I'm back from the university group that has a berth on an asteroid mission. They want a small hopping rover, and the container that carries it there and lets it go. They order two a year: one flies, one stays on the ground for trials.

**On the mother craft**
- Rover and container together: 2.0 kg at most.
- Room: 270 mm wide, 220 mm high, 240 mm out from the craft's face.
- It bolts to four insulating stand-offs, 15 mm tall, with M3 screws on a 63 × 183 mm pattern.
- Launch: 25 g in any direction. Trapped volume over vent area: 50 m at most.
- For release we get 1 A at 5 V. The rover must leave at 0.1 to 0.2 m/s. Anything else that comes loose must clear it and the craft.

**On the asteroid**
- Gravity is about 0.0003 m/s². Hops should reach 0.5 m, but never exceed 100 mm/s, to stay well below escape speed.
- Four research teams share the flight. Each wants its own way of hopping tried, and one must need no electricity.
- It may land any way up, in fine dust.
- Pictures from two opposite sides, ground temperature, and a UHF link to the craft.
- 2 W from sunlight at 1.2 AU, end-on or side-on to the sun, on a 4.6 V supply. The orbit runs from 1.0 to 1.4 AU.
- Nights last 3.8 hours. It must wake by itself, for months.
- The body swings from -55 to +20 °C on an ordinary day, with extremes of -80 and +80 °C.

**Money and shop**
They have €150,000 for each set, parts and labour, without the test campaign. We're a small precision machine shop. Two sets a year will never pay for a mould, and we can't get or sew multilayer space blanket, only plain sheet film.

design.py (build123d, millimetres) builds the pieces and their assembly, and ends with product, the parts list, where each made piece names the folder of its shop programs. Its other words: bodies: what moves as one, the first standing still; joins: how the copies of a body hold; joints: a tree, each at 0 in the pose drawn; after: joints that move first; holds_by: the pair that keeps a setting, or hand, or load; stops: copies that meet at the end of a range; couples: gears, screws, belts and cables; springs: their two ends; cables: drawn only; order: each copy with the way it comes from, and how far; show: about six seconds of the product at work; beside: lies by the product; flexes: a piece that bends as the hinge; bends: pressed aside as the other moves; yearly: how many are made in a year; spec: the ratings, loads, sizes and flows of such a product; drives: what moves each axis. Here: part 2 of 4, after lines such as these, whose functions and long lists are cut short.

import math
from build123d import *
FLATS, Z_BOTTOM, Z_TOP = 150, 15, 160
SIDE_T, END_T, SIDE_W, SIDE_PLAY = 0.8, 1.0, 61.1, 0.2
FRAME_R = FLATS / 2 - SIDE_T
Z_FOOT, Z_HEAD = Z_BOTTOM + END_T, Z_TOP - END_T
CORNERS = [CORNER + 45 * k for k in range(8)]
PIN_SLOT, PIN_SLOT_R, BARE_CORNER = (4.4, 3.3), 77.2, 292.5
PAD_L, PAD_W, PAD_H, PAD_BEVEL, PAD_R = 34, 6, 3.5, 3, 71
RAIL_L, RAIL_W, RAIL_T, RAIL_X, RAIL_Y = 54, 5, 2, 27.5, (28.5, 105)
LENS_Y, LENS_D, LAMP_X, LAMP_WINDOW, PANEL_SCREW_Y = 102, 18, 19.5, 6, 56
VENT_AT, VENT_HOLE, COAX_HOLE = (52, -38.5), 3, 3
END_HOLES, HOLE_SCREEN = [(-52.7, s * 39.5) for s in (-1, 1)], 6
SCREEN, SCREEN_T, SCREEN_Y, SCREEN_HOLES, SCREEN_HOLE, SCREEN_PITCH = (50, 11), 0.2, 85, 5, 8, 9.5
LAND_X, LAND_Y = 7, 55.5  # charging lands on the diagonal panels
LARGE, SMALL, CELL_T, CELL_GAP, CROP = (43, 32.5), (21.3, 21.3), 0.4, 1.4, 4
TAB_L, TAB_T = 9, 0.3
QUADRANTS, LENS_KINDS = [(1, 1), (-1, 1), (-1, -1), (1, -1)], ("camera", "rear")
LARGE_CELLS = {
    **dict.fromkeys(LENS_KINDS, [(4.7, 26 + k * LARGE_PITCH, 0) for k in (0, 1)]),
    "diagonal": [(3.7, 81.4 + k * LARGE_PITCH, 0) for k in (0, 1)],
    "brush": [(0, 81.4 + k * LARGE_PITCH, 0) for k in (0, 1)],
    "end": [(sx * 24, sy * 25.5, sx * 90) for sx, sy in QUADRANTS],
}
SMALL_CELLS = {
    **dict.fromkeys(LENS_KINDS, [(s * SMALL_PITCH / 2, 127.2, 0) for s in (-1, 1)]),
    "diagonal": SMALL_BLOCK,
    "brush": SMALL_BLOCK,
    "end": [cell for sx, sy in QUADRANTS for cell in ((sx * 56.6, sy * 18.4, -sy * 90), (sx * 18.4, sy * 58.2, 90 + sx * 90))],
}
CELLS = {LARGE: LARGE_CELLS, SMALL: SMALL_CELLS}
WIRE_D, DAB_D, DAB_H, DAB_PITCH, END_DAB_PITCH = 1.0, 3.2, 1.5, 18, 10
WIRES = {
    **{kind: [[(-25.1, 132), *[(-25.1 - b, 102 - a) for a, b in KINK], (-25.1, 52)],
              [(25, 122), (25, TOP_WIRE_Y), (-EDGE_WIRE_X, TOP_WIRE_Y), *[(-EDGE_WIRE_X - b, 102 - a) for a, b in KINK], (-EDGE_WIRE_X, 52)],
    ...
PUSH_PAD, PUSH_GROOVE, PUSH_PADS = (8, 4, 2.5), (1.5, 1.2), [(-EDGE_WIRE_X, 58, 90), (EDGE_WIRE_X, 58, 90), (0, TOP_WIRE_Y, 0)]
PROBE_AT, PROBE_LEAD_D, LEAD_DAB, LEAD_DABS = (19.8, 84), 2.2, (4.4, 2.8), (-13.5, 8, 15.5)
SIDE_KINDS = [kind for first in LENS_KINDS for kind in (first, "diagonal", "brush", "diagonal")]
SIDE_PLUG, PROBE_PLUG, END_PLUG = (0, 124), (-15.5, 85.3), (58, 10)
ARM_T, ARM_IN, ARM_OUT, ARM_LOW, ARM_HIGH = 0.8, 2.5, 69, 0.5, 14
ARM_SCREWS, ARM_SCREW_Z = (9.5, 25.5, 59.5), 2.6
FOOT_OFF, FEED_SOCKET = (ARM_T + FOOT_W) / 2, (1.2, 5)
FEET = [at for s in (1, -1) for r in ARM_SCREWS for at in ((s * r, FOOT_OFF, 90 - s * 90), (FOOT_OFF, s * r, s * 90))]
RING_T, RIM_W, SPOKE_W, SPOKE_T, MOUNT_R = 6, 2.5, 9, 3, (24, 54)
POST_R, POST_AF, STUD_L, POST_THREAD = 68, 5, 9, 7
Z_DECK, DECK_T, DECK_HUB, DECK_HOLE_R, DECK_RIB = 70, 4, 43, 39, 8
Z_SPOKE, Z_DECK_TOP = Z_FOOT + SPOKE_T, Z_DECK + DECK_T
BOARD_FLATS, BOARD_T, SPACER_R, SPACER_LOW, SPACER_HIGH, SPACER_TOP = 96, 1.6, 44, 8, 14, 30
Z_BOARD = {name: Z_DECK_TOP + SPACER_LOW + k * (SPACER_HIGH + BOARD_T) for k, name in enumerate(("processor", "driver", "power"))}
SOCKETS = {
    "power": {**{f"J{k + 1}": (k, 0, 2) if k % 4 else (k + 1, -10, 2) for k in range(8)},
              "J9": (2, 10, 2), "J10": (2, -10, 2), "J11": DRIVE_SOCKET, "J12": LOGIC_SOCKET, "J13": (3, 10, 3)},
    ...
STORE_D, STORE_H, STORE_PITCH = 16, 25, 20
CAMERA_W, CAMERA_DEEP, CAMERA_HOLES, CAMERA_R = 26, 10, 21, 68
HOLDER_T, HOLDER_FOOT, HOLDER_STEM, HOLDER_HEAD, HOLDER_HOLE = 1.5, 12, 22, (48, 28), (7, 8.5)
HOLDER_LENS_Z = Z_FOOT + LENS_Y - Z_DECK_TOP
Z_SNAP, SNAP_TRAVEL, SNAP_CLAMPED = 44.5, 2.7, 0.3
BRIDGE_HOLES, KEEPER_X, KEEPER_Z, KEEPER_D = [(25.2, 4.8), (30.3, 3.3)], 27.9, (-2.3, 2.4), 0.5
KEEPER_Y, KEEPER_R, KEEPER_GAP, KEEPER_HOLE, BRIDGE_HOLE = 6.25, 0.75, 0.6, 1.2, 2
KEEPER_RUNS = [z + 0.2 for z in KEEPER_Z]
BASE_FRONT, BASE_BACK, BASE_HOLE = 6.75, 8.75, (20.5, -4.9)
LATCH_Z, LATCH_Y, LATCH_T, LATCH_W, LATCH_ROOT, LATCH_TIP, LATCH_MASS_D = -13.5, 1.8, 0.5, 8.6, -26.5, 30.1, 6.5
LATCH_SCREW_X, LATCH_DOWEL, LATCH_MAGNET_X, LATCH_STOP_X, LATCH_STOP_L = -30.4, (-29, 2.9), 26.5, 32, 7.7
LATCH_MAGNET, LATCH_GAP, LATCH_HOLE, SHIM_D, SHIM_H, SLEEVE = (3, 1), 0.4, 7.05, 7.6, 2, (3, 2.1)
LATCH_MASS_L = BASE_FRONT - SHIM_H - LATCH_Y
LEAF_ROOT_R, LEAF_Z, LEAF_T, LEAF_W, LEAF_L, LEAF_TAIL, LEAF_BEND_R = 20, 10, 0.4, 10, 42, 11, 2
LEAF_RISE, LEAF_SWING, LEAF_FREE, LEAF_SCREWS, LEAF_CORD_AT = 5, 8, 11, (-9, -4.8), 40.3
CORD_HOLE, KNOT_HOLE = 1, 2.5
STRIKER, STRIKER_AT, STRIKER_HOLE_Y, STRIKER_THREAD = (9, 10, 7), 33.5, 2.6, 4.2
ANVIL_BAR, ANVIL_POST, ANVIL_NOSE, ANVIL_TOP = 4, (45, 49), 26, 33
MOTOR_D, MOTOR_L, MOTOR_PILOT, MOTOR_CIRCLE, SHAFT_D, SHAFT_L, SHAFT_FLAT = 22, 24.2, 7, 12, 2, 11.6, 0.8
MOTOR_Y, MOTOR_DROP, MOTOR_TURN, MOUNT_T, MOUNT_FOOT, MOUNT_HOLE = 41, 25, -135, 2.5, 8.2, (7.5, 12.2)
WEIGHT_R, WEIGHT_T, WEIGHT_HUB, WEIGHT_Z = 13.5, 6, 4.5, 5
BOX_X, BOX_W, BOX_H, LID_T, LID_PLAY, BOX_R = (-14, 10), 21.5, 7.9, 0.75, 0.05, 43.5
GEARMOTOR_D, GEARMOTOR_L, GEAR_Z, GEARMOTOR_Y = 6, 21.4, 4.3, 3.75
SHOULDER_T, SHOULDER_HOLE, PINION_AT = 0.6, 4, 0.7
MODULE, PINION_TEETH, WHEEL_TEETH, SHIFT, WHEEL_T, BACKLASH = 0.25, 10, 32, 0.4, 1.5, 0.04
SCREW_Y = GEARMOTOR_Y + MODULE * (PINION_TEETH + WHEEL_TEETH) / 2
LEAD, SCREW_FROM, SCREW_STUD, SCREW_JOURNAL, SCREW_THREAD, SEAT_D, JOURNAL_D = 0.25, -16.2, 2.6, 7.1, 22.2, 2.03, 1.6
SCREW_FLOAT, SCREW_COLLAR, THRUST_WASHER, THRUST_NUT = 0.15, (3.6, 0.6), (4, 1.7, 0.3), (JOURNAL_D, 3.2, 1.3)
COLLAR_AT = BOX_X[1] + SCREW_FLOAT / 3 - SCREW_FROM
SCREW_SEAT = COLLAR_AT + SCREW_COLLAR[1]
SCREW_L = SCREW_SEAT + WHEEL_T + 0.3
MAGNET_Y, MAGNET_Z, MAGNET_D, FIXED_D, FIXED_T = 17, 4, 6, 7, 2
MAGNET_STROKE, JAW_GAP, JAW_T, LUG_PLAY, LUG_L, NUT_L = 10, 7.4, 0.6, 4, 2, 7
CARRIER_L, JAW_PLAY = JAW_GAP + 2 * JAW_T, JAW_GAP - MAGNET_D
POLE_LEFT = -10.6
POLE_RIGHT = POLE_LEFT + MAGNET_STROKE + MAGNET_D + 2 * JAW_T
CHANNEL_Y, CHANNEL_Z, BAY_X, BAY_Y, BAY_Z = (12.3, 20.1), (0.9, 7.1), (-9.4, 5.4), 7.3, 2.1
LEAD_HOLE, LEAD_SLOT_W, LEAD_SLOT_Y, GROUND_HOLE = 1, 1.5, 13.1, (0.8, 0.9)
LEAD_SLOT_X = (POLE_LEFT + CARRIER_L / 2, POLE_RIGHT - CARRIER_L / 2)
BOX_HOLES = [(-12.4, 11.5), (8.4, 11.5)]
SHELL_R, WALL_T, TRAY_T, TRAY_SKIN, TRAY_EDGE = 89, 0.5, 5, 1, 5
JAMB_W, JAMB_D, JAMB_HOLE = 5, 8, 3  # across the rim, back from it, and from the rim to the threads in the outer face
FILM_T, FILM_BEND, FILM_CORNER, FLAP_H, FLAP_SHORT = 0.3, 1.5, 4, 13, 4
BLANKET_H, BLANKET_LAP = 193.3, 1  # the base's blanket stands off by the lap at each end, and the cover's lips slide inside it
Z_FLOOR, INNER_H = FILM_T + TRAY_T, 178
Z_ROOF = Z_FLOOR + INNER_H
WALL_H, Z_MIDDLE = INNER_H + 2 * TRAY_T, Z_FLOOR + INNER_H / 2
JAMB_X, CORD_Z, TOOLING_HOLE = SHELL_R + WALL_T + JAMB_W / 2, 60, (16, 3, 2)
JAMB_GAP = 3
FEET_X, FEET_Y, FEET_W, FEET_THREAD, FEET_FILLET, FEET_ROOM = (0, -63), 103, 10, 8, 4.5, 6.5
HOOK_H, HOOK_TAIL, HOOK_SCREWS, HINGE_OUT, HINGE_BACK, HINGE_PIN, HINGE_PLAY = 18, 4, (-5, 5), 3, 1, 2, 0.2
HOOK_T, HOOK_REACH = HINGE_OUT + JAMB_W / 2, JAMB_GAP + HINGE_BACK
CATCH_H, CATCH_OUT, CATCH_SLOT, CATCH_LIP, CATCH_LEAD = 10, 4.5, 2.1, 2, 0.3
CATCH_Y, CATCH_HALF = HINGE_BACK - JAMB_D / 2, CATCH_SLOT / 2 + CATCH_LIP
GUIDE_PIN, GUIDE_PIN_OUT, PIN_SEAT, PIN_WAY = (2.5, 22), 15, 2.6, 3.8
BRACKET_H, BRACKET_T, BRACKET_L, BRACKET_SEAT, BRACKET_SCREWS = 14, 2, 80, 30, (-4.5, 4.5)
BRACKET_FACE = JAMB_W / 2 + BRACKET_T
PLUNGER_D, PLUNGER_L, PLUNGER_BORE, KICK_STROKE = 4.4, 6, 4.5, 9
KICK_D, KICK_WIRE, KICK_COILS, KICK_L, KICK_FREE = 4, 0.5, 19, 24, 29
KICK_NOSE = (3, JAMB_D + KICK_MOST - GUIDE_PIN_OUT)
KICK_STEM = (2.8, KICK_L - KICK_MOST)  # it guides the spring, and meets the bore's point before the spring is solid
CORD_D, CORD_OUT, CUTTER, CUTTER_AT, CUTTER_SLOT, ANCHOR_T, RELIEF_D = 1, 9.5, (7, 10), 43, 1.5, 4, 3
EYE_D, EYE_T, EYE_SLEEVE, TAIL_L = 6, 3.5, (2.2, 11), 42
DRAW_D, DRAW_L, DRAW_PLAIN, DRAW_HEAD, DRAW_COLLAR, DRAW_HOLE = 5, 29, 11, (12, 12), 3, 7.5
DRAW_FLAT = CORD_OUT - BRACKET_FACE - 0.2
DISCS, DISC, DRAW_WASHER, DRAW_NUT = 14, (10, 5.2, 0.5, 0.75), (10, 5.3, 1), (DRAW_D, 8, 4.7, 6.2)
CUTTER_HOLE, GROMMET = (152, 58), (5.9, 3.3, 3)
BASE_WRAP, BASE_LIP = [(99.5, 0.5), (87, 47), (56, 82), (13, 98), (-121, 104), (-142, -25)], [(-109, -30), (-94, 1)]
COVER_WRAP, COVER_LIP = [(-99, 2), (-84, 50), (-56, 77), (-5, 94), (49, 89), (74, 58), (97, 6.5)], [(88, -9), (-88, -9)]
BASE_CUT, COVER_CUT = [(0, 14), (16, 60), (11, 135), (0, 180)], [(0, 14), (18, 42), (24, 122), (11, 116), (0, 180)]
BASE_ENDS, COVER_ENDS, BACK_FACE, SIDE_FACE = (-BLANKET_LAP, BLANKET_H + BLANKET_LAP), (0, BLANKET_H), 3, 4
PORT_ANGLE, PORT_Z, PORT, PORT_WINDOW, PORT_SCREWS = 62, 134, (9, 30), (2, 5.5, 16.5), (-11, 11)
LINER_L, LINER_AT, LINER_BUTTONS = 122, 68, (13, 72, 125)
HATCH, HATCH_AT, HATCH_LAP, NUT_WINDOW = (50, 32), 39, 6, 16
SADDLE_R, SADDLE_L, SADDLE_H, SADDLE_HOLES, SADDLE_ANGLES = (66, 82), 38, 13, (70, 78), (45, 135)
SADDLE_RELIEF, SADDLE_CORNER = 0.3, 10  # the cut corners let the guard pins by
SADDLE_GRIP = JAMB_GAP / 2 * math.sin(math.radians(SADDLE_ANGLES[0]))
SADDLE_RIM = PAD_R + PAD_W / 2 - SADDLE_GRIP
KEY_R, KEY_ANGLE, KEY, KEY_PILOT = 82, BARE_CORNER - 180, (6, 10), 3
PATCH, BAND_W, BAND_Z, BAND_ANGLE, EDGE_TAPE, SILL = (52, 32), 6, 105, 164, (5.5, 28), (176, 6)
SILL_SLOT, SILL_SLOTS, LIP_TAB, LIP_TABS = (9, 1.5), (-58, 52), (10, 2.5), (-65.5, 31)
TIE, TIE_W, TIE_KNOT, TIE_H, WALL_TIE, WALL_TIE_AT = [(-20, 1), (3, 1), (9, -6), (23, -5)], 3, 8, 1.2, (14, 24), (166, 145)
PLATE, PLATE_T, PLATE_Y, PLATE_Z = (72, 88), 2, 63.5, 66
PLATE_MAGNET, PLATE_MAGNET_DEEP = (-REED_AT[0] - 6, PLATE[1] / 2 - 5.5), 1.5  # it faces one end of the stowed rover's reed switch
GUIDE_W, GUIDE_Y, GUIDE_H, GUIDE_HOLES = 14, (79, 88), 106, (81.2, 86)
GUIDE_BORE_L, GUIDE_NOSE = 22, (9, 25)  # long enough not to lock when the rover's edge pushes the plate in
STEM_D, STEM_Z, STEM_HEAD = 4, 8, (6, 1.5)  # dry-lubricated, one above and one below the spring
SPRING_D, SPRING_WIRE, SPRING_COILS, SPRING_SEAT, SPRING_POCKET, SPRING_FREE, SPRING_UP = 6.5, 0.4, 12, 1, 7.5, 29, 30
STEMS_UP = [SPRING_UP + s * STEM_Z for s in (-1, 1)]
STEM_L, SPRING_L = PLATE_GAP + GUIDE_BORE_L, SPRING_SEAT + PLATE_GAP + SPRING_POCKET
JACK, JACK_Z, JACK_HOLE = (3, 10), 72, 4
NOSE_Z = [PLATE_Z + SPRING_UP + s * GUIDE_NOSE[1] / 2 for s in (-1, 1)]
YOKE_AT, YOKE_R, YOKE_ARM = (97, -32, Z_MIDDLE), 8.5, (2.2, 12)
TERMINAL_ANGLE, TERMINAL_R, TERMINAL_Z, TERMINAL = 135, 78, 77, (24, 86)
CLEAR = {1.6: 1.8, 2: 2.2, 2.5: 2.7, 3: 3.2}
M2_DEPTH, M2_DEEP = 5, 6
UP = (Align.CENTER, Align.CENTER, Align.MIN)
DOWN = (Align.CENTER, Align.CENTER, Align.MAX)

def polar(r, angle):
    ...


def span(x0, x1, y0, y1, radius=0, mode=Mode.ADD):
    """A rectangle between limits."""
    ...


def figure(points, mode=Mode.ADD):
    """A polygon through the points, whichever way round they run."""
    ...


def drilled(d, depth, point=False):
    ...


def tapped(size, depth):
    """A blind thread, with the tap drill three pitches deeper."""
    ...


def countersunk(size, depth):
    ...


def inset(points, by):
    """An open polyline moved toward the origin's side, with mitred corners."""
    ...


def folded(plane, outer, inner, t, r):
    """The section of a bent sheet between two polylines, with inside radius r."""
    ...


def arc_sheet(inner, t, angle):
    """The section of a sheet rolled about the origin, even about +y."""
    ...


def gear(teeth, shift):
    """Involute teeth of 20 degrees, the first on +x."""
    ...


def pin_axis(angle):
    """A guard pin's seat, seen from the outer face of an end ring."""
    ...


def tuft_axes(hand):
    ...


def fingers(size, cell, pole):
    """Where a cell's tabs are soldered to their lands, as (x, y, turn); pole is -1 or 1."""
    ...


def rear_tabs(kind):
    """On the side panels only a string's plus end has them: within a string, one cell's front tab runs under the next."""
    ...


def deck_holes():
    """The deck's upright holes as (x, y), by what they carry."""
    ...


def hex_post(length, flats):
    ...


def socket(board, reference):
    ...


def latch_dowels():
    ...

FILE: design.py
def make_keeper():
    """A wire loop through both holes of a hook; its ends meet inside the upper hole."""
    low, high = KEEPER_RUNS
    with BuildPart() as keeper:
        with BuildLine(Plane.YZ) as path:
            FilletPolyline((KEEPER_GAP / 2, high), (KEEPER_Y, high), (KEEPER_Y, low), (-KEEPER_Y, low), (-KEEPER_Y, high), (-KEEPER_GAP / 2, high), radius=KEEPER_R)
        with BuildSketch(Plane((0, KEEPER_GAP / 2, high), z_dir=(0, 1, 0))):
            Circle(KEEPER_D / 2)
        sweep(path=path.wire())
    return keeper.part


def make_latch_strip():
    """Flat, with y = 0 on its middle line. The layer that grows more with heat faces the magnet."""
    with BuildPart() as strip:
        with BuildSketch():
            span(-33.5, LATCH_TIP, -LATCH_W / 2, LATCH_W / 2, 1)
            for d, places in ((CLEAR[2.5], [(LATCH_SCREW_X, 0)]), (CLEAR[1.6], [(LATCH_MAGNET_X, 0)]), (1.2, [(x, z - LATCH_Z) for x, z in latch_dowels()])):
                with Locations(*places):
                    Circle(d / 2, mode=Mode.SUBTRACT)
        extrude(amount=LATCH_T)
    return strip.part


def make_latch_mass():
    with BuildPart() as mass:
        Cylinder(LATCH_MASS_D / 2, LATCH_MASS_L, align=DOWN)
        chamfer(mass.edges().filter_by(GeomType.CIRCLE), 0.3)
        drilled(1.6, LATCH_MASS_L)
    return mass.part


def make_latch_shim():
    """A plug in the base's large hole; the magnet is bonded behind its thin floor."""
    plate = BASE_BACK - BASE_FRONT
    with BuildPart() as shim:
        Cylinder(SHIM_D / 2, SHIM_H, align=UP)
        Cylinder((LATCH_HOLE - 0.05) / 2, plate, align=DOWN)
        with Locations(Pos(0, 0, -plate) * Rot(180, 0, 0)):
            drilled(LATCH_MAGNET[0] + 0.1, plate + SHIM_H - LATCH_GAP)
    return shim.part


def make_stop_sleeve():
    return make_tube(*SLEEVE, LATCH_STOP_L)


# ---------------------------------------------------------------- leaf hopper
def leaf_frame(angle):
    """Along the leaf's underside when it stands at that angle."""
    return Pos(0, 0, LEAF_Z) * Rot(0, -angle, 0)


def make_leaf_block():
    slope = math.radians(LEAF_RISE + LEAF_SWING)
    anvil = lambda x: LEAF_Z + x * math.tan(slope) + (LEAF_T + STRIKER[2]) / math.cos(slope)
    inner, outer = ANVIL_POST
    with BuildPart() as block:
        with BuildSketch(Plane.XZ) as side:
            figure([(-LEAF_TAIL - 0.5, 0), (outer, 0), (outer, ANVIL_TOP), (ANVIL_NOSE, ANVIL_TOP - 5), (ANVIL_NOSE, anvil(ANVIL_NOSE)), (inner, anvil(inner)),
                    (inner, ANVIL_BAR), (0, ANVIL_BAR), (0, LEAF_Z), (-LEAF_TAIL - 0.5, LEAF_Z)])
            fillet([v for v in side.vertices() if abs(v.X - inner) < 0.01 or abs(v.Y - ANVIL_BAR) < 0.01], 2.2)
        extrude(amount=LEAF_W / 2, both=True)
        with Locations(*[(x, 0, LEAF_Z) for x in LEAF_SCREWS]):
            tapped(2, M2_DEPTH)
        with Locations(*[(r - LEAF_ROOT_R, 0, ANVIL_BAR) for r in MOUNT_R]):
            drilled(2, ANVIL_BAR)
        with Locations((polar(LEAF_CORD_AT, LEAF_RISE).X, 0, ANVIL_BAR)):  # the knot lies in a cross hole, where a new cord is tied with the block in place
            drilled(CORD_HOLE, ANVIL_BAR)
            with Locations(Pos(0, -LEAF_W / 2, -ANVIL_BAR / 2) * Rot(90, 0, 0)):
                drilled(KNOT_HOLE, LEAF_W)
    return block.part


def make_leaf():
    """As it sits when cocked; let go, it stands LEAF_FREE degrees higher. z = 0 under its root."""
    t, tip = LEAF_T, polar(LEAF_L, LEAF_RISE)
    with BuildPart() as leaf:
        upper = [(-LEAF_TAIL, t), (-t * math.tan(math.radians(LEAF_RISE / 2)), t), tip + polar(t, LEAF_RISE + 90)]
        extrude(folded(Plane.XZ, [(-LEAF_TAIL, 0), (0, 0), tip], upper, t, LEAF_BEND_R), amount=LEAF_W / 2, both=True)
        with Locations(*[(x, 0, t) for x in LEAF_SCREWS]):
            drilled(CLEAR[2], t)
        with Locations(Rot(0, -LEAF_RISE, 0)):
            with Locations(*[(STRIKER_AT, s * STRIKER_HOLE_Y, t) for s in (-1, 1)]):
                drilled(CLEAR[1.6], t)
            with Locations((LEAF_CORD_AT, 0, t)):
                drilled(CORD_HOLE, t)
    return leaf.part


def make_leaf_clamp():
    with BuildPart() as clamp:
        with BuildSketch():
            span(-LEAF_TAIL - 1, -1, -LEAF_W / 2, LEAF_W / 2, 1)
            with Locations(*[(x, 0) for x in LEAF_SCREWS]):
                Circle(CLEAR[2] / 2, mode=Mode.SUBTRACT)
        extrude(amount=1.5)
    return clamp.part


def make_striker():
    with BuildPart() as striker:
        Box(*STRIKER, align=UP)
        with Locations(*[Pos(0, s * STRIKER_HOLE_Y, 0) * Rot(180, 0, 0) for s in (-1, 1)]):
            tapped(1.6, STRIKER_THREAD)
    return striker.part


# ---------------------------------------------------------------- eccentric hopper
def motor_holes():
    return [tuple(polar(MOTOR_CIRCLE / 2, a))[:2] for a in (90, 210, 330)]


def make_motor():
    with BuildPart() as motor:
        Cylinder(MOTOR_D / 2, MOTOR_L, align=DOWN)
        chamfer(motor.edges().filter_by(GeomType.CIRCLE), 0.5)
        Cylinder(MOTOR_PILOT / 2, 1, align=UP)
        with Locations((0, 0, -MOTOR_L)):
            Box(10, 4, 3, align=DOWN)
        with Locations((0, 0, 1)):
            drilled(SHAFT_D + 0.04, MOTOR_L - 1)
        with Locations(*motor_holes()):
            drilled(2, 3.7)
    return motor.part


def make_motor_shaft():
    with BuildPart() as shaft:
        with Locations((0, 0, SHAFT_L)):
            Cylinder(SHAFT_D / 2, SHAFT_L + MOTOR_L - 2.1, align=DOWN)
        with BuildSketch(Plane.XY.offset(WEIGHT_Z)):
            span(-SHAFT_D, SHAFT_D, -SHAFT_D, -SHAFT_FLAT)
        extrude(amount=SHAFT_L, mode=Mode.SUBTRACT)
    return shaft.part


def make_motor_mount():
    """The origin is on the deck's underside, straight above the middle of the motor's face; the foot reaches back over the motor."""
    half, t, drop, lean = MOTOR_D / 2, MOUNT_T, MOTOR_DROP, math.sqrt(0.5)
    with BuildPart() as mount:
        with BuildSketch(Plane.YZ) as side:
            figure([(MOUNT_FOOT, 0), (drop, 0), (drop, -t / lean), (lean * (t - half), -drop - lean * (t + half)), (-lean * half, -drop - lean * half),
                    (drop - t, -t), (MOUNT_FOOT, -t)])
            fillet([v for v in side.vertices() if abs(v.X - drop + t) < 0.01], 3.2)
        extrude(amount=half, both=True)
        with Locations(Pos(0, 0, -drop) * Rot(MOTOR_TURN, 0, 0) * Pos(0, 0, t)):
            drilled(MOTOR_PILOT + 0.03, t)
            with Locations(*motor_holes()):
                drilled(CLEAR[2], t)
        with Locations(*[(s * MOUNT_HOLE[0], MOUNT_HOLE[1], 0) for s in (-1, 1)]):
            drilled(2, t)
    return mount.part


def make_eccentric_weight():
    with BuildPart() as weight:
        with BuildSketch() as side:
            Circle(WEIGHT_R)
            span(-WEIGHT_R, WEIGHT_R, -WEIGHT_R, 0, mode=Mode.SUBTRACT)
            Circle(WEIGHT_HUB)
            fillet([v for v in side.vertices() if Vector(v).length < WEIGHT_HUB + 0.1], 2.2)
            Circle(SHAFT_D / 2 + 0.01, mode=Mode.SUBTRACT)
        extrude(amount=WEIGHT_T)
        with Locations(Pos(0, -WEIGHT_HUB, WEIGHT_T / 2) * Rot(90, 0, 0)):
            drilled(2, WEIGHT_HUB)
    return weight.part


# ---------------------------------------------------------------- magnet hopper
def make_magnet_housing():
    x0, x1 = BOX_X
    with BuildPart() as housing:
        with BuildSketch():
            span(x0, x1, 0, BOX_W)
        extrude(amount=BOX_H)
        with BuildSketch(Plane.XY.offset(CHANNEL_Z[0])):
            span(POLE_LEFT - 0.8, POLE_RIGHT + 0.8, *CHANNEL_Y, 0.8)
        extrude(amount=BOX_H, mode=Mode.SUBTRACT)
        with BuildSketch(Plane.XY.offset(BAY_Z)):
            span(*BAY_X, BAY_Y, MAGNET_Y, 0.8)
        extrude(amount=BOX_H, mode=Mode.SUBTRACT)
        with BuildSketch(Plane.XY.offset(MAGNET_Z - FIXED_D / 2)):  # the end walls back the fixed magnets and take the blow
            for pole, out in ((POLE_LEFT, -1), (POLE_RIGHT, 1)):
                back, half = pole + out * FIXED_T, FIXED_D / 2 + 0.05
                span(*sorted((back, pole - out * 0.8)), MAGNET_Y - half, MAGNET_Y + half, 0.8)
                with Locations(*[(back - out * 0.55, MAGNET_Y + s * (half - 0.55)) for s in (-1, 1)]):
                    Circle(0.8)
        extrude(amount=BOX_H, mode=Mode.SUBTRACT)
        for x, turn, bores in ((x1, 90, [(GEARMOTOR_Y, GEAR_Z, SHOULDER_HOLE, SHOULDER_T), (SCREW_Y, GEAR_Z, 2.05, x1 - BAY_X[1]), (MAGNET_Y, MAGNET_Z, LEAD_HOLE, x1 - POLE_RIGHT)]),
                               (x0, -90, [(GEARMOTOR_Y, GEAR_Z, GEARMOTOR_D + 0.05, x1 - x0 - SHOULDER_T), (SCREW_Y, GEAR_Z, JOURNAL_D + 0.1, BAY_X[0] - x0),
                                          (MAGNET_Y, MAGNET_Z, LEAD_HOLE, POLE_LEFT - x0)])):
            for y, z, d, depth in bores:
                with Locations(Pos(x, y, z) * Rot(0, turn, 0)):
                    drilled(d, depth)
        with Locations(*[(x, y, BOX_H) for x, y in BOX_HOLES]):
            drilled(CLEAR[1.6], BOX_H)
    return housing.part


def make_magnet_lid():
    """Its tongue pilots in the nut's bay, guides the carrier and ends 1.25 short of the fixed magnets; its slot passes the carrier's ground lead."""
    with BuildPart() as lid:
        with BuildSketch(Plane.XY.offset(BOX_H)):
            span(*BOX_X, 0, BOX_W, 1)
            with Locations(*BOX_HOLES):
                Circle(CLEAR[1.6] / 2, mode=Mode.SUBTRACT)
        extrude(amount=LID_T)
        with BuildSketch(Plane.XY.offset(BOX_H)):
            span(BAY_X[0] + LID_PLAY, BAY_X[1] - LID_PLAY, BAY_Y + LID_PLAY, CHANNEL_Y[1] - LID_PLAY, 1)
        extrude(amount=CHANNEL_Z[1] - BOX_H)
        with BuildSketch(Plane.XY.offset(CHANNEL_Z[1])):
            with Locations((sum(LEAD_SLOT_X) / 2, LEAD_SLOT_Y)):
                SlotCenterToCenter(LEAD_SLOT_X[1] - LEAD_SLOT_X[0], LEAD_SLOT_W)
        extrude(amount=BOX_H, mode=Mode.SUBTRACT)
    return lid.part


def make_gearmotor():
    with BuildPart() as case:
        Cylinder(GEARMOTOR_D / 2, GEARMOTOR_L, align=DOWN)
        drilled(1.54, 5)
    return case.part


def make_gearmotor_shaft():
    with BuildPart() as shaft:
        with Locations((0, 0, -4.95)):
            Cylinder(0.75, 7.4, align=UP)
        with BuildSketch():
            span(0.55, 1, -1, 1)
        extrude(amount=3, mode=Mode.SUBTRACT)
    return shaft.part


def make_pinion():
    """It slips onto the shaft's flat and is bonded, so that no force goes through the gearhead."""
    with BuildPart() as pinion:
        extrude(gear(PINION_TEETH, SHIFT), amount=2)
        with BuildSketch():
            Circle(0.77)
            span(0.57, 1, -1, 1, mode=Mode.SUBTRACT)
        extrude(amount=2, mode=Mode.SUBTRACT)
    return pinion.part


def make_screw_wheel():
    with BuildPart() as wheel:
        extrude(gear(WHEEL_TEETH, -SHIFT), amount=WHEEL_T)
        with Locations((0, 0, WHEEL_T)):
            drilled(2, WHEEL_T)
    return wheel.part


def make_lead_screw():
    """M2 x 0.25 between its journals, longer than the nut can go, and M1.6 at its tip; the wheel is pressed onto a knurl, up to the collar.
    MoS2 is burnished into thread, journals and thrust faces."""
    journal, collar, seat = JOURNAL_D / 2, SCREW_COLLAR[0] / 2, SEAT_D / 2
    with BuildPart() as screw:
        with BuildSketch(Plane.XZ):
            figure([(0, 0), (journal - 0.2, 0), (journal, 0.2), (journal, SCREW_JOURNAL), (1, SCREW_JOURNAL + 0.2), (1, COLLAR_AT), (collar, COLLAR_AT),
                    (collar, SCREW_SEAT), (seat, SCREW_SEAT), (seat, SCREW_L - 0.3), (seat - 0.3, SCREW_L), (0, SCREW_L)])
        revolve(axis=Axis.Z)
    return screw.part


def make_nut_block():
    """The origin is on the thread's axis; the lug points to +y."""
    low, side = BAY_Z + 0.05 - GEAR_Z, CHANNEL_Y[0] - 0.1 - SCREW_Y
    with BuildPart() as nut:
        with BuildSketch(Plane.XY.offset(low)):
            span(-NUT_L / 2, NUT_L / 2, BAY_Y + 0.1 - SCREW_Y, side)
        extrude(amount=-2 * low)
        with Locations((0, side, MAGNET_Z - GEAR_Z)):
            Box(LUG_L, 3, 1.9)
        with Locations(Pos(NUT_L / 2, 0, 0) * Rot(0, 90, 0)):
            drilled(2, NUT_L)
    return nut.part


def make_magnet_carrier():
    """The slide bracket, gold-plated as the end stops' contact; the origin is between its jaws, on the magnet's axis."""
    back, tips, half = CHANNEL_Y[0] + 0.05 - MAGNET_Y, CHANNEL_Y[1] - 0.05 - MAGNET_Y, (CHANNEL_Z[1] - CHANNEL_Z[0]) / 2 - 0.05
    with BuildPart() as carrier:
        with BuildSketch():
            span(-CARRIER_L / 2, CARRIER_L / 2, back, tips)
            span(-JAW_GAP / 2, JAW_GAP / 2, -MAGNET_D / 2 - 0.1, MAGNET_D, mode=Mode.SUBTRACT)
        extrude(amount=half, both=True)
        with BuildSketch(Plane.XZ):
            RectangleRounded(LUG_L + LUG_PLAY, 3.6, 0.8)
        extrude(amount=-back, mode=Mode.SUBTRACT)
        with Locations((0, LEAD_SLOT_Y - MAGNET_Y, half)):  # the ground lead is soldered in here
            drilled(*GROUND_HOLE, point=True)
    return carrier.part


def make_magnet(d, height):
    with BuildPart() as magnet:
        Cylinder(d / 2, height, align=UP)
        chamfer(magnet.edges().filter_by(GeomType.CIRCLE), 0.15)
    return magnet.part


# ---------------------------------------------------------------- container
def tray_holes(guide=False):
    return [tuple(polar(r, a))[:2] for a in SADDLE_ANGLES for r in SADDLE_HOLES] + [(0, y) for y in GUIDE_HOLES if guide]


def make_tray(feet=(), guide=False):
    """Floor or roof of a half."""
    with BuildPart() as tray:
        with BuildSketch() as plan:
            Circle(SHELL_R)
            span(-SHELL_R, SHELL_R, -SHELL_R, 0, mode=Mode.SUBTRACT)
            for x in feet:
                span(x - FEET_W / 2, x + FEET_W / 2, TRAY_EDGE, FEET_Y)
            if feet:
                fillet([v for v in plan.vertices() if TRAY_EDGE < v.Y < SHELL_R], FEET_FILLET)
        extrude(amount=-TRAY_T)
        with BuildSketch(Plane.XY.offset(-TRAY_SKIN)) as pockets:
            Circle(SHELL_R - 3)
            span(-SHELL_R, SHELL_R, -SHELL_R, TRAY_EDGE, mode=Mode.SUBTRACT)
            with PolarLocations(SHELL_R / 2, 3, 45, 135):
                Rectangle(SHELL_R, 6, mode=Mode.SUBTRACT)
            fillet(pockets.vertices(), 4.5)
        extrude(amount=-TRAY_T, mode=Mode.SUBTRACT)
        with Locations(*[Pos(x, y, -TRAY_T) * Rot(180, 0, 0) for x, y in tray_holes(guide)]):
            countersunk(2, TRAY_T)
        with Locations(*[Pos(s * SHELL_R, TRAY_EDGE / 2, -TRAY_T / 2) * Rot(0, s * 90, 0) for s in (-1, 1)]):
            tapped(2, M2_DEEP)
        if feet:
            with Locations(*[Pos(x, FEET_Y, -TRAY_T / 2) * Rot(-90, 0, 0) for x in feet]):
                tapped(3, FEET_THREAD)
        else:
            with Locations(polar(KEY_R, KEY_ANGLE)):
                drilled(KEY_PILOT, TRAY_SKIN)
    return tray.part


def make_base_tray():
    return make_tray(FEET_X, True)


def make_base_roof():
    return make_tray([-x for x in FEET_X])


def make_cover_tray():
    return make_tray()


def make_key_peg():
    with BuildPart() as peg:
        Cylinder(KEY[0] / 2, KEY[1], align=UP)
        Cylinder(KEY_PILOT / 2 - 0.05, TRAY_SKIN, align=DOWN)
    return peg.part


def wall_holes(base):
    """Radial holes as (angle, z above the wall's lower edge, diameter)."""
    end = math.degrees(TRAY_EDGE / 2 / SHELL_R)
    holes = [(a, z, CLEAR[2] + 0.2) for a in (end, 180 - end) for z in (TRAY_T / 2, WALL_H - TRAY_T / 2)]
    if base:
        holes += [(PORT_ANGLE, PORT_Z + z - FILM_T, CLEAR[2] + 0.2) for z in PORT_SCREWS]
        holes += [(PORT_ANGLE, PORT_Z - FILM_T, 7), (CUTTER_HOLE[0], CUTTER_HOLE[1] - FILM_T, GROMMET[0] + 0.1), (90, JACK_Z - FILM_T, JACK_HOLE)]
    return holes


def wall_windows(base):
    """Cut-outs for the feet and the ejector guide's nose, as (from angle, to angle, from z, to z)."""
    angle, half, deep = lambda x: math.degrees(math.acos(x / SHELL_R)), GUIDE_NOSE[0] / 2 + 0.5, TRAY_T + 0.2
    feet = [(angle(x + FEET_W / 2) - FEET_ROOM, angle(x - FEET_W / 2) + FEET_ROOM, *z) for x in FEET_X for z in ((-1, deep), (WALL_H - deep, WALL_H + 1))]
    return feet + [(angle(half), angle(-half), NOSE_Z[0] - FILM_T - 0.5, NOSE_Z[1] - FILM_T + 0.5)] if base else []


def make_wall(base):
    with BuildPart() as wall:
        extrude(arc_sheet(SHELL_R, WALL_T, 180), amount=WALL_H, dir=(0, 0, 1))
        for angle, z, d in wall_holes(base):
            with Locations(Rot(0, 0, angle) * Pos(SHELL_R + 2, 0, z) * Rot(0, 90, 0)):
                drilled(d, 4)
        for start, end, low, high in wall_windows(base):
            window = Pos(0, 0, low) * Rot(0, 0, (start + end) / 2 - 90) * arc_sheet(SHELL_R - 1, 2, end - start)
            extrude(window, amount=high - low, dir=(0, 0, 1), mode=Mode.SUBTRACT)
    return wall.part


def make_base_wall():
    return make_wall(True)


def make_cover_wall():
    return make_wall(False)


def jamb_holes(kind):
    """A jamb's holes as (mouth, outward way, diameter, depth); +x is its outer face."""
    rim = 1 if kind in ("bright", "hook") else -1
    across = lambda back, z, d: ((JAMB_W / 2, rim * (JAMB_D / 2 - back), z), (1, 0, 0), d, JAMB_W)
    in_rim = lambda z, d, depth=JAMB_D: ((0, rim * JAMB_D / 2, z), (0, rim, 0), d, depth)
    tooling = in_rim(TOOLING_HOLE[0] - Z_MIDDLE, *TOOLING_HOLE[1:])
    return [across(TRAY_EDGE / 2, s * (WALL_H - TRAY_T) / 2, CLEAR[2]) for s in (-1, 1)] + {
        "black": [],
        "bright": [tooling, in_rim(0, PIN_WAY)] + [across(JAMB_HOLE, z, 2) for z in BRACKET_SCREWS],
        "hook": [tooling] + [across(JAMB_HOLE, z, 2.5) for z in HOOK_SCREWS],
        "cord": [in_rim(0, PIN_SEAT)] + [across(JAMB_HOLE, s * CORD_Z, 3) for s in (-1, 1)],
    }[kind]


def make_jamb(kind):
    """A paste epoxy fills the wedge, up to 0.35 wide, between its flat face and the wall."""
    with BuildPart() as jamb:
        Box(JAMB_W, JAMB_D, WALL_H)
        for mouth, out, d, depth in jamb_holes(kind):
            with Locations(Plane(mouth, z_dir=out)):
                drilled(d, depth, point=depth < JAMB_W)
    return jamb.part

def make_black_jamb():
    """Its catch takes the hook's pin behind a lip that stands before the rim."""
    face, mouth, half = JAMB_W / 2, JAMB_W / 2 + CATCH_OUT, CATCH_SLOT / 2
    with BuildPart() as jamb:
        add(make_jamb("black"))
        with BuildSketch():
            span(-face, mouth, CATCH_Y - CATCH_HALF, CATCH_Y + CATCH_HALF)
            span(face + HINGE_OUT - HINGE_PIN / 2 - HINGE_PLAY, mouth, CATCH_Y - half, CATCH_Y + half, mode=Mode.SUBTRACT)
            figure([(mouth, CATCH_Y - half - CATCH_LEAD), (mouth, CATCH_Y + half + CATCH_LEAD), (mouth - half - CATCH_LEAD, CATCH_Y)], Mode.SUBTRACT)
        extrude(amount=CATCH_H / 2, both=True)
    return jamb.part


def make_bright_jamb():
    return make_jamb("bright")


def make_hook_jamb():
    return make_jamb("hook")


def make_cord_jamb():
    return make_jamb("cord")


def make_cover_hook():
    """The origin lies on the rim's outer edge, and +y points to the base. Its fork holds the pin, and runs on past it in two round tails."""
    r, end = HOOK_T - HINGE_OUT, HOOK_REACH + HOOK_TAIL
    with BuildPart() as hook:
        with BuildSketch():
            figure([(0, -2 * JAMB_HOLE), (HOOK_T, -2 * JAMB_HOLE), (HOOK_T, end), (HINGE_OUT - r, end), (HINGE_OUT - r, JAMB_GAP), (0, 0)])
            with Locations((HINGE_OUT, end)):
                Circle(r)
            with Locations((HINGE_OUT, HOOK_REACH)):
                Circle((HINGE_PIN + 0.05) / 2, mode=Mode.SUBTRACT)
        extrude(amount=HOOK_H / 2, both=True)
        with BuildSketch():
            span(0, HOOK_T, 0, end + r)
        extrude(amount=CATCH_H / 2 + 0.2, both=True, mode=Mode.SUBTRACT)
        with Locations(*[Pos(HOOK_T, -JAMB_HOLE, z) * Rot(0, 90, 0) for z in HOOK_SCREWS]):
            drilled(CLEAR[2.5], HOOK_T)
    return hook.part


def bracket_holes():
    """The release bracket's holes as (mouth, outward way, diameter, depth)."""
    return ([((0, 0, 0), (0, -1, 0), PLUNGER_BORE, PLUNGER_L + KICK_L), ((CORD_OUT, BRACKET_L, 0), (0, 1, 0), DRAW_D + 0.3, ANCHOR_T)]
            + [((BRACKET_FACE, y, z), (1, 0, 0), d, depth) for z in BRACKET_SCREWS
               for y, d, depth in ((JAMB_HOLE - JAMB_D, CLEAR[2], BRACKET_T), (CUTTER_AT, 2, JAMB_W + BRACKET_T))])


def make_release_bracket():
    """It stands on the back of the bright jamb, x outward, and carries the cord's pull into it. Its seat is bonded to the wall."""
    face, anchor, relief = JAMB_W / 2, BRACKET_L - ANCHOR_T, RELIEF_D / 2 * math.cos(math.radians(45))
    with BuildPart() as bracket:
        with BuildSketch() as plan:
            span(-3 * JAMB_W, 0, 0, BRACKET_SEAT)
            with Locations((-JAMB_X, -JAMB_D)):
                Circle(SHELL_R + WALL_T, mode=Mode.SUBTRACT)
            span(-face, BRACKET_FACE, 0, BRACKET_L)
            span(face, BRACKET_FACE, -JAMB_D, 0)
            span(0, CORD_OUT + DRAW_HEAD[0] / 2, anchor, BRACKET_L)
            fillet([v for v in plan.vertices() if abs(v.X + face) < 0.01 and abs(v.Y - BRACKET_SEAT) < 0.01], 3)
            with Locations((face - relief, -relief), (BRACKET_FACE + relief, anchor - relief)):
                Circle(RELIEF_D / 2 + 0.05, mode=Mode.SUBTRACT)
        extrude(amount=BRACKET_H / 2, both=True)
        for mouth, out, d, depth in bracket_holes():
            with Locations(Plane(mouth, z_dir=out)):
                drilled(d, depth, point=d == PLUNGER_BORE)
    return bracket.part


def make_draw_bolt():
    """z = 0 is its shoulder. The flat on -x slides along the bracket, so that it can't turn; the step on +x seats the cord's eye on its axis."""
    d, length = DRAW_HEAD
    with BuildPart() as bolt:
        Cylinder(DRAW_D / 2, DRAW_L, align=UP)
        chamfer(bolt.edges().sort_by(Axis.Z)[-1], 0.5)
        Cylinder(d / 2, length, align=DOWN)
        with BuildSketch(Plane.XZ):
            span(-d, -DRAW_FLAT, -length, 0)
            span(-EYE_T / 2, d, -length, -DRAW_COLLAR)
        extrude(amount=d, both=True, mode=Mode.SUBTRACT)
        with Locations(Pos(-EYE_T / 2, 0, -DRAW_HOLE) * Rot(0, 90, 0)):
            drilled(3, DRAW_FLAT)
    return bolt.part


def make_kick_plunger():
    """Its nose reaches into the jamb, to meet the guide pin."""
    with BuildPart() as plunger:
        Cylinder(PLUNGER_D / 2, PLUNGER_L, align=UP)
        chamfer(plunger.edges().sort_by(Axis.Z)[-1], 0.2)
        Cylinder(KICK_STEM[0] / 2, PLUNGER_L + KICK_STEM[1], align=UP)
        Cylinder(KICK_NOSE[0] / 2, KICK_NOSE[1], align=DOWN)
    return plunger.part


def make_saddle():
    """x runs outward from the container's axis; the ramp alone carries a seat pad of the rover."""
    (r0, r1), high, low = SADDLE_R, SADDLE_H + PAD_BEVEL, SADDLE_H - SADDLE_RELIEF
    with BuildPart() as saddle:
        with BuildSketch() as plan:
            span(r0, r1, -SADDLE_L / 2, SADDLE_L / 2)
            chamfer(plan.vertices().group_by(Axis.X)[0], SADDLE_CORNER)
        extrude(amount=high)
        with BuildSketch(Plane.XZ):
            figure([(r0, high), (SADDLE_RIM, high), (SADDLE_RIM - high + low, low), (r0, low)])
        extrude(amount=SADDLE_L / 2, both=True, mode=Mode.SUBTRACT)
        with Locations(*[Pos(r, 0, 0) * Rot(180, 0, 0) for r in SADDLE_HOLES]):
            tapped(2, M2_DEEP)
    return saddle.part


def wrap_face(outline, k):
    """The outer side of a wrap's face k: x along it, y up."""
    a, b = Vector(outline[k]), Vector(outline[k + 1])
    along = (b - a).normalized()
    return Plane(a, x_dir=along, z_dir=along.cross(Vector(0, 0, 1)))


def make_wrap(outline, heights, windows=(), cut_back=None):
    with BuildPart() as wrap:
        section = folded(Plane.XY.offset(heights[0]), outline, inset(outline, FILM_T), FILM_T, FILM_CORNER)
        extrude(section, amount=heights[1] - heights[0], dir=(0, 0, 1))
        if cut_back:
            with BuildSketch(wrap_face(outline, 0)):
                figure([(-1, cut_back[0][1]), *cut_back, (-1, cut_back[-1][1])])
            extrude(amount=2 * FILM_T, both=True, mode=Mode.SUBTRACT)
        for face, *limits in windows:
            with BuildSketch(wrap_face(outline, face)):
                span(*limits, 1)
            extrude(amount=2 * FILM_T, both=True, mode=Mode.SUBTRACT)
    return wrap.part


def wrap_heights(ends):
    return ends[0] + FILM_T + FILM_BEND, ends[1] - FILM_T - FILM_BEND


def through_back(x, width):
    """The stretch of the base wrap's back face that is left open for something so wide."""
    middle = wrap_face(BASE_WRAP, BACK_FACE).to_local_coords(Vector(x, FEET_Y)).X
    return middle - width / 2 - 1, middle + width / 2 + 1


def base_windows():
    """For umbilical, guide nose, jack screw, tension nut, hatch and feet, as (face, from x, to x, from z, to z)."""
    about = lambda middle, size: (middle - size / 2, middle + size / 2)
    return [(*PORT_WINDOW, *about(PORT_Z, PORT[1] + 2)), (BACK_FACE, *through_back(0, GUIDE_NOSE[0]), NOSE_Z[0] - 1, NOSE_Z[1] + 1),
            (BACK_FACE, *through_back(0, JACK_HOLE), *about(JACK_Z, JACK_HOLE + 2)),
            (BACK_FACE, *through_back(-JAMB_X - CORD_OUT, NUT_WINDOW - 2), *about(Z_MIDDLE, NUT_WINDOW)),
            (SIDE_FACE, *about(HATCH_AT, HATCH[0]), *about(Z_MIDDLE, HATCH[1])),
            *[(BACK_FACE, *through_back(x, FEET_W), *z) for x in FEET_X for z in ((-TRAY_T, Z_FLOOR + 1), (Z_ROOF - 1, BLANKET_H + TRAY_T))]]


def make_base_wrap():
    return make_wrap(BASE_WRAP, wrap_heights(BASE_ENDS), base_windows(), BASE_CUT)


def make_cover_wrap():
    return make_wrap(COVER_WRAP, wrap_heights(COVER_ENDS), (), COVER_CUT)


def flap_roots(outline):
    """Each flap of a blanket's end as (start, finish, outward way); the base's back flap is parted at the feet."""
    edge = [Vector(p) for p in inset(outline, FILM_BEND)]
    roots = []
    for face, (a, b) in enumerate(zip(edge, edge[1:])):
        along = (b - a).normalized()
        out = along.cross(Vector(0, 0, 1))
        gaps = [end for x in FEET_X for end in through_back(x, FEET_W)] if outline == BASE_WRAP and face == BACK_FACE else []
        ends = [FLAP_SHORT, *gaps, (b - a).length - FLAP_SHORT]
        roots += [(a + along * s, a + along * e, out if out.dot(a) > 0 else -out) for s, e in zip(ends[::2], ends[1::2]) if e - s > FLAP_H]
    return roots


def make_blanket_end(outline, lip, top):
    """A flat end with flaps that are taped over the wrap."""
    t, r = FILM_T, FILM_BEND
    with BuildPart() as end:
        with BuildSketch():
            figure(inset(outline, r) + lip)
        extrude(amount=t)
        for a, b, out in flap_roots(outline):
            plane = Plane(a, x_dir=out, z_dir=out.cross(Vector(0, 0, 1)))
            extrude(folded(plane, [(-1, 0), (r + t, 0), (r + t, FLAP_H)], [(-1, t), (r, t), (r, FLAP_H)], t, r), amount=(b - a).length, dir=(b - a).normalized())
        if top:
            mirror(about=Plane.XY, mode=Mode.REPLACE)
    return end.part


def make_base_blanket_bottom():
    return make_blanket_end(BASE_WRAP, BASE_LIP, False)


def make_base_blanket_top():
    return make_blanket_end(BASE_WRAP, BASE_LIP, True)


def make_cover_blanket_bottom():
    return make_blanket_end(COVER_WRAP, COVER_LIP, False)


def make_cover_blanket_top():
    return make_blanket_end(COVER_WRAP, COVER_LIP, True)


def make_film(width, height):
    with BuildPart() as film:
        Box(width, height, FILM_T, align=UP)
    return film.part


def make_liner():
    low, high = wrap_heights(BASE_ENDS)
    with BuildPart() as liner:
        with BuildSketch():
            Rectangle(LINER_L, high - low)
            with Locations((HATCH_AT - LINER_AT, Z_MIDDLE - BLANKET_H / 2)):
                RectangleRounded(*HATCH, 1, mode=Mode.SUBTRACT)
        extrude(amount=FILM_T)
    return liner.part


def make_blanket_flap():
    return make_film(*(side + 2 * HATCH_LAP for side in HATCH))


def make_patch():
    return make_film(*PATCH)


def make_floor_tie():
    with BuildPart() as tie:
        with BuildSketch():
            for a, b in zip(map(Vector, TIE), map(Vector, TIE[1:])):
                SlotCenterPoint((a + b) / 2, b, TIE_W)
            with Locations((Vector(TIE[1]) + Vector(TIE[2])) / 2):
                Circle(TIE_KNOT / 2)
        extrude(amount=TIE_H)
    return tie.part


def make_sill():
    with BuildPart() as sill:
        with BuildSketch():
            Rectangle(*SILL)
            with Locations(*[(x, 0) for x in SILL_SLOTS]):
                SlotOverall(*SILL_SLOT, mode=Mode.SUBTRACT)
        extrude(amount=FILM_T)
    return sill.part


def make_band():
    with BuildPart() as band:
        extrude(arc_sheet(SHELL_R - FILM_T, FILM_T, BAND_ANGLE), amount=BAND_W, dir=(0, 0, 1))
    return band.part


def make_edge_tape():
    """Black tape on the base's wall, where the blanket stops short of the jamb."""
    with BuildPart() as tape:
        extrude(arc_sheet(SHELL_R + WALL_T, FILM_T, EDGE_TAPE[1]), amount=WALL_H, dir=(0, 0, 1))
    return tape.part


def make_cord_yoke():
    """A ferrule with a sleeve for each of the three cords."""
    d, length = YOKE_ARM
    with BuildPart() as yoke:
        with BuildSketch() as side:
            RegularPolygon(YOKE_R, 3)
            fillet(side.vertices(), 2)
        extrude(amount=1.25, both=True)
        with PolarLocations(0, 3), Locations(Rot(0, 90, 0)):
            Cylinder(d / 2, length, align=UP)
    return yoke.part


def make_cord_terminal():
    """An eye for an M3 screw; the cord is potted in its sleeve, along x."""
    with BuildPart() as terminal:
        with Locations(Pos(0, 0, EYE_T / 2) * Rot(0, 90, 0)):
            Cylinder(EYE_SLEEVE[0] / 2, EYE_SLEEVE[1], align=UP)
        Cylinder(EYE_D / 2, EYE_T, align=UP)
        Hole(CLEAR[3] / 2)
    return terminal.part


def make_ejector_guide():
    """z = 0 is its front face, y is up from the floor. Its nose reaches out through wall and blanket."""
    depth, middle = GUIDE_Y[1] - GUIDE_Y[0], PLATE_Z - Z_FLOOR
    with BuildPart() as guide:
        with BuildSketch():
            span(-GUIDE_W / 2, GUIDE_W / 2, 0, GUIDE_H)
        extrude(amount=-depth)
        with BuildSketch(), Locations((0, middle + SPRING_UP)):
            RectangleRounded(*GUIDE_NOSE, 2)
        extrude(amount=-GUIDE_BORE_L)
        with Locations((0, middle + SPRING_UP, 0)):
            drilled(SPRING_D + 0.5, SPRING_POCKET)
        with Locations(*[(0, middle + up, 0) for up in STEMS_UP]):
            drilled(STEM_D + 0.1, GUIDE_BORE_L)
        with Locations((0, JACK_Z - Z_FLOOR, 0)):
            drilled(JACK[0], depth)
        with Locations(*[Pos(0, 0, GUIDE_Y[0] - y) * Rot(90, 0, 0) for y in GUIDE_HOLES]):
            tapped(2, M2_DEEP)
    return guide.part


def make_ejector_plate():
    """z = 0 is its back."""
    with BuildPart() as plate:
        with BuildSketch():
            RectangleRounded(*PLATE, 2)
        extrude(amount=PLATE_T)
        with Locations(Pos(0, SPRING_UP) * Rot(180, 0, 0)):
            drilled(SPRING_D + 0.5, SPRING_SEAT)
        with Locations(Pos(PLATE_MAGNET) * Rot(180, 0, 0)):
            drilled(FIXED_D + 0.1, PLATE_MAGNET_DEEP)
        with Locations(*[(0, up, PLATE_T) for up in STEMS_UP]):
            countersunk(2, PLATE_T)
    return plate.part


def make_ejector_stem():
    with BuildPart() as stem:
        Cylinder(STEM_D / 2, STEM_L, align=DOWN)
        chamfer(stem.edges().sort_by(Axis.Z)[-1], 0.3)
        with Locations((0, 0, -STEM_L)):
            Cylinder(STEM_HEAD[0] / 2, STEM_HEAD[1], align=DOWN)
        tapped(2, M2_DEPTH)
    return stem.part


def make_charging_contact():
    """Two sprung pins, which the stowed rover's lands push in by 0.5."""
    with BuildPart() as contact:
        Box(2 * LAND_X + 6, 6, 1, align=UP)
        with Locations((-LAND_X, 0), (LAND_X, 0)):
            Cylinder(0.75, TERMINAL_R - FLATS / 2 + SADDLE_GRIP + 0.5, align=UP)
        fillet(contact.edges().group_by(Axis.Z)[-1], 0.6)
    return contact.part


def make_tube(outer, inner, length):
    with BuildPart() as tube:
        Cylinder(outer / 2, length, align=UP)
        Hole(inner / 2)
    return tube.part


def make_block(x, y, z, radius):
    """A bought unit that is a plain block with rounded upright edges."""
    with BuildPart() as block:
        with BuildSketch():
            RectangleRounded(x, y, radius)
        extrude(amount=z)
    return block.part


def make_wall_unit(r0, r1, width, height):
    """A foil-wrapped unit that lies against the container's wall, inside or outside, on +x."""
    with BuildPart() as unit:
        with BuildSketch():
            span(r0, r1, -width / 2, width / 2)
            if r1 > SHELL_R + 5:
                Circle(SHELL_R + WALL_T, mode=Mode.SUBTRACT)
            else:
                Circle(SHELL_R, mode=Mode.INTERSECT)
        extrude(amount=height / 2, both=True)
    return unit.part


def make_umbilical_socket():
    with BuildPart() as socket:
        add(make_wall_unit(SHELL_R - 1, 106, *PORT))
        with Locations(*[Pos(SHELL_R, 0, z) * Rot(0, -90, 0) for z in PORT_SCREWS]):
            drilled(2, M2_DEEP)
    return socket.part


def make_cover_cutter():
    """z = 0 lies on the release bracket. The cover's cord is laid into its open slot, along y, and bears on the heater, 0.3 above its straight line."""
    high, length = CUTTER
    with BuildPart() as cutter:
        Box(BRACKET_H, length, high, align=UP)
        with Locations((0, 0, CORD_OUT - BRACKET_FACE - CORD_D / 2 + 0.3)):
            Box(CUTTER_SLOT, length, high, align=UP, mode=Mode.SUBTRACT)
        with Locations(*[(x, 0, high) for x in BRACKET_SCREWS]):
            drilled(CLEAR[2], high)
    return cutter.part


# ---------------------------------------------------------------- standard parts
def make_screw(kind, d, length):
    """kind: cap (ISO 4762), pan (ISO 7045), button (ISO 7380), sunk (ISO 10642) or set (ISO 4026)."""
    with BuildPart() as screw:
        Cylinder(d / 2, length, align=DOWN)
        chamfer(screw.edges().sort_by(Axis.Z)[0], 0.12 * d)
        top = {"cap": d, "pan": 0.8 * d, "button": 0.55 * d}.get(kind, 0)
        if top:
            Cylinder({"cap": {1.6: 3, 2: 3.8, 2.5: 4.5}.get(d), "pan": 2 * d, "button": 1.9 * d}[kind] / 2, top, align=UP)
            fillet(screw.edges().sort_by(Axis.Z)[-1], 0.1 * d if kind == "cap" else 0.6 * top)
        if kind == "sunk":
            Cone(d / 2, 1.12 * d, 0.62 * d, align=DOWN)
        with BuildSketch(Plane.XY.offset(top)):
            RegularPolygon((0.22 if kind == "set" else 0.33) * d, 6, major_radius=False)
        extrude(amount=-0.4 * d, mode=Mode.SUBTRACT)
    return screw.part


def make_disc_stack():
    """Disc springs face to face, slack while the cover is off."""
    outer, inner, t, high = DISC
    with BuildPart() as stack:
        with BuildSketch(Plane.XZ):
            figure([(inner / 2, DISCS * high), (inner / 2, 0), *[(outer / 2 - t * (k % 2), k * high) for k in range(DISCS + 1)]])
        revolve(axis=Axis.Z)
    return stack.part


def make_nut(d, flats, height, over_insert=0):
    """ISO 4032, or with a locking insert ISO 7040."""
    with BuildPart() as nut:
        hex_post(height, flats)
        if over_insert:
            Cylinder(0.47 * flats, over_insert, align=UP)
        Hole(d / 2)
    return nut.part


def make_dowel(d, length):
    with BuildPart() as dowel:
        Cylinder(d / 2, length, align=UP)
        chamfer(dowel.edges().filter_by(GeomType.CIRCLE), 0.1 * d)
    return dowel.part


# ---------------------------------------------------------------- places
FLIP, ALONG_X, TO_FRONT = Rot(180, 0, 0), Rot(0, 90, 0), Rot(90, 0, 0)
SUNK = Pos(0, 0, -0.1)
SIDES = [Rot(0, 0, 45 * k) * Pos(0, -FRAME_R, Z_FOOT) * TO_FRONT for k in range(8)]
TOP, BOTTOM = Pos(0, 0, Z_HEAD), Pos(0, 0, Z_FOOT) * FLIP
ROOF = Pos(0, 0, Z_TOP)
# Each panel as (copy, kind, its place, its outer face)
PANELS = [(f"{kind.capitalize()} panel-{SIDE_KINDS[:k + 1].count(kind)}", kind, SIDES[k], SIDES[k] * Pos(0, 0, SIDE_T)) for k, kind in enumerate(SIDE_KINDS)]
PANELS += [(f"End panel-{k + 1}", "end", at, at * Pos(0, 0, END_T)) for k, at in enumerate((TOP, BOTTOM))]


def dabs(kind):
    """Silicone dabs, evenly along each straight of a panel's wires, staggered where two wires run side by side and never on a tab or pad, as (x, y, turn)."""
    tabs = rear_tabs(kind) + [spot for size, cells in CELLS.items() for cell in cells[kind] for spot in fingers(size, cell, -1)]
    taken = [(spot, (TAB_L, CELL_GAP)) for spot in tabs] + [(spot, PUSH_PAD) for spot in PUSH_PADS if kind == "rear"]
    found = []
    for wire in WIRES[kind]:
        for a, b in zip(map(Vector, wire), map(Vector, wire[1:])):
            count = round((b - a).length / (END_DAB_PITCH if kind == "end" else DAB_PITCH))
            for spot in (a + (b - a) * ((k + 0.5) / count) for k in range(count)):
                if any((spot - Vector(x, y)).length < 1.2 * DAB_D for x, y, _ in found):
                    spot += (b - a).normalized() * DAB_D
                aside = [((spot - Vector(x, y)).rotate(Axis.Z, -turn), size) for (x, y, turn), size in taken]
                if all(abs(v.X) > (size[0] + DAB_D) / 2 or abs(v.Y) > (size[1] + DAB_D) / 2 for v, size in aside):
                    found.append((spot.X, spot.Y, math.degrees(math.atan2(b.Y - a.Y, b.X - a.X))))
    return found


def on_panels(spots):
    """(panel, place) for each of the spots that a kind of panel has."""
    return [(name, face * Pos(x, y) * Rot(0, 0, turn)) for name, kind, _, face in PANELS for x, y, turn in spots(kind)]


def plugs(ways):
    return [(f"{board.capitalize()} board-1", socket(board, ref)) for board in SOCKETS for ref, (_, _, n) in SOCKETS[board].items() if n == ways]


RAILS = [(name, hand, face * Pos(hand * -way * RAIL_X, y) * Rot(0, 0, 90 * way))
         for hand in (1, -1) for name, kind, _, face in PANELS if kind == "brush" for way, y in zip((-1, 1), RAIL_Y)]
RAIL_NAMES = [f"{side} brush rail-{k + 1}" for side in ("Left", "Right") for k in range(4)]
# Pieces that are bonded or soldered to a carrier, as (carrier, place)
CARRIED = {
    "Large cell": on_panels(LARGE_CELLS.get),
    "Small cell": on_panels(SMALL_CELLS.get),
    "Large cell tab": on_panels(LARGE_CELLS.get),
    "Small cell tab": on_panels(SMALL_CELLS.get),
    "Rear tab": on_panels(rear_tabs),
    "Wire dab": on_panels(dabs),
    "Lead dab": on_panels(lambda kind: [(x, PROBE_AT[1], 0) for x in LEAD_DABS if kind == "camera"]),
    "Push pad": on_panels(lambda kind: PUSH_PADS * (kind == "rear")),
    "Seat pad": on_panels(lambda kind: [(*tuple(polar(PAD_R, a))[:2], a - 90) for a in (45, 135, 225, 315) if kind == "end"]),
    "Vent filter": on_panels(lambda kind: [(*VENT_AT, 0)] * (kind == "end")) + [("End panel-2", PANELS[9][3])],
    "Vent screen": [(name, at * Pos(0, SCREEN_Y) * FLIP) for name, kind, at, _ in PANELS if kind == "rear"],
    "Hole screen": [(name, at * Pos(hole)) for name, kind, at, _ in PANELS if kind == "end" for hole in END_HOLES],
    "Lamp window": [(name, at * Pos(s * LAMP_X, LENS_Y)) for name, kind, at, _ in PANELS if kind in LENS_KINDS for s in (-1, 1)],
    "Thermometer": [("Camera panel-1", PANELS[0][3] * Pos(PROBE_AT))],
    "Left brush rail": [(name, at) for name, hand, at in RAILS if hand == 1],
    "Right brush rail": [(name, at) for name, hand, at in RAILS if hand == -1],
    "Bristle tuft": [(name, at * axis) for name, (_, hand, at) in zip(RAIL_NAMES, RAILS) for axis in tuft_axes(hand)],
    "Panel plug": [(name, at * Pos(END_PLUG if kind == "end" else SIDE_PLUG) * FLIP) for name, kind, at, _ in PANELS],
    "Probe plug": [(name, at * Pos(PROBE_PLUG) * FLIP) for name, kind, at, _ in PANELS if kind == "camera"],
    "Two-way plug": plugs(2), "Three-way plug": plugs(3), "Four-way plug": plugs(4), "Five-way plug": plugs(5), "Twelve-way plug": plugs(12), "Coax plug": plugs(1),
    "Storage capacitor": [("Power board-1", Pos(sx * STORE_PITCH / 2, sy * STORE_PITCH / 2, Z_BOARD["power"] + BOARD_T)) for sx, sy in QUADRANTS],
}
PINS = [at * pin_axis(a) for at, bare in ((TOP, BARE_CORNER), (BOTTOM, 360 - BARE_CORNER)) for a in CORNERS if a != bare]
ARMS = [ROOF * Rot(0, 0, 90 * k) * Pos(0, ARM_T / 2, 0) * TO_FRONT for k in range(4)]
ARM_SCREW_SEATS = [ROOF * (Pos(x, -ARM_T / 2, ARM_SCREW_Z) * TO_FRONT if y == FOOT_OFF else Pos(-ARM_T / 2, y, ARM_SCREW_Z) * Rot(0, -90, 0)) for x, y, _ in FEET]
POSTS = [Rot(0, 0, a) * Pos(POST_R, 0) for a in CORNERS]
HOLES = deck_holes()
HOLDERS = [Rot(0, 0, a) * Pos(0, -CAMERA_R, Z_DECK_TOP) for a in (0, 180)]
CAMERAS = [at * Pos(0, HOLDER_T, HOLDER_LENS_Z) * TO_FRONT for at in HOLDERS]
LAMPS = [at * Pos(s * LAMP_X, 0, -1) for at in CAMERAS for s in (-1, 1)]
SNAP = Pos(0, 0, Z_SNAP)
LEAF = Pos(0, -LEAF_ROOT_R, Z_SPOKE) * Rot(0, 0, -90)
COCKED = LEAF * leaf_frame(LEAF_RISE)
LEAF_CORD = COCKED * Pos(LEAF_CORD_AT, 0, 0)
CUTTERS = [SNAP * Pos(0, BASE_BACK + 1.75, -4.6), Pos(0, LEAF_CORD.position.Y, Z_SPOKE + ANVIL_BAR)]
MOTOR = Pos(0, MOTOR_Y, Z_DECK - MOTOR_DROP) * Rot(MOTOR_TURN, 0, 0)
BOX = Pos(0, -BOX_R, Z_DECK) * FLIP
GEARMOTOR, LEAD_SCREW = BOX * Pos(BOX_X[1] - SHOULDER_T, GEARMOTOR_Y, GEAR_Z) * ALONG_X, BOX * Pos(SCREW_FROM, SCREW_Y, GEAR_Z) * ALONG_X
THRUST = LEAD_SCREW * Pos(0, 0, BOX_X[0] - SCREW_FLOAT / 3 - SCREW_FROM) * FLIP
BASE, COVER = Pos(148, 74, BLANKET_LAP) * Rot(0, 0, -62), Pos(-140, 109) * Rot(0, 0, 53)
TRAYS = {half: [at * Pos(0, 0, Z_FLOOR), at * Pos(0, 0, Z_ROOF) * Rot(0, 180, 0)] for half, at in (("base", BASE), ("cover", COVER))}
EJECTOR = BASE * Pos(0, PLATE_Y + PLATE_T, PLATE_Z) * TO_FRONT
SPRING = EJECTOR * Pos(0, SPRING_UP, SPRING_SEAT - SPRING_L)
TERMINALS, KNIFE = BASE * Rot(0, 0, TERMINAL_ANGLE), BASE * Rot(0, 0, CUTTER_HOLE[0])
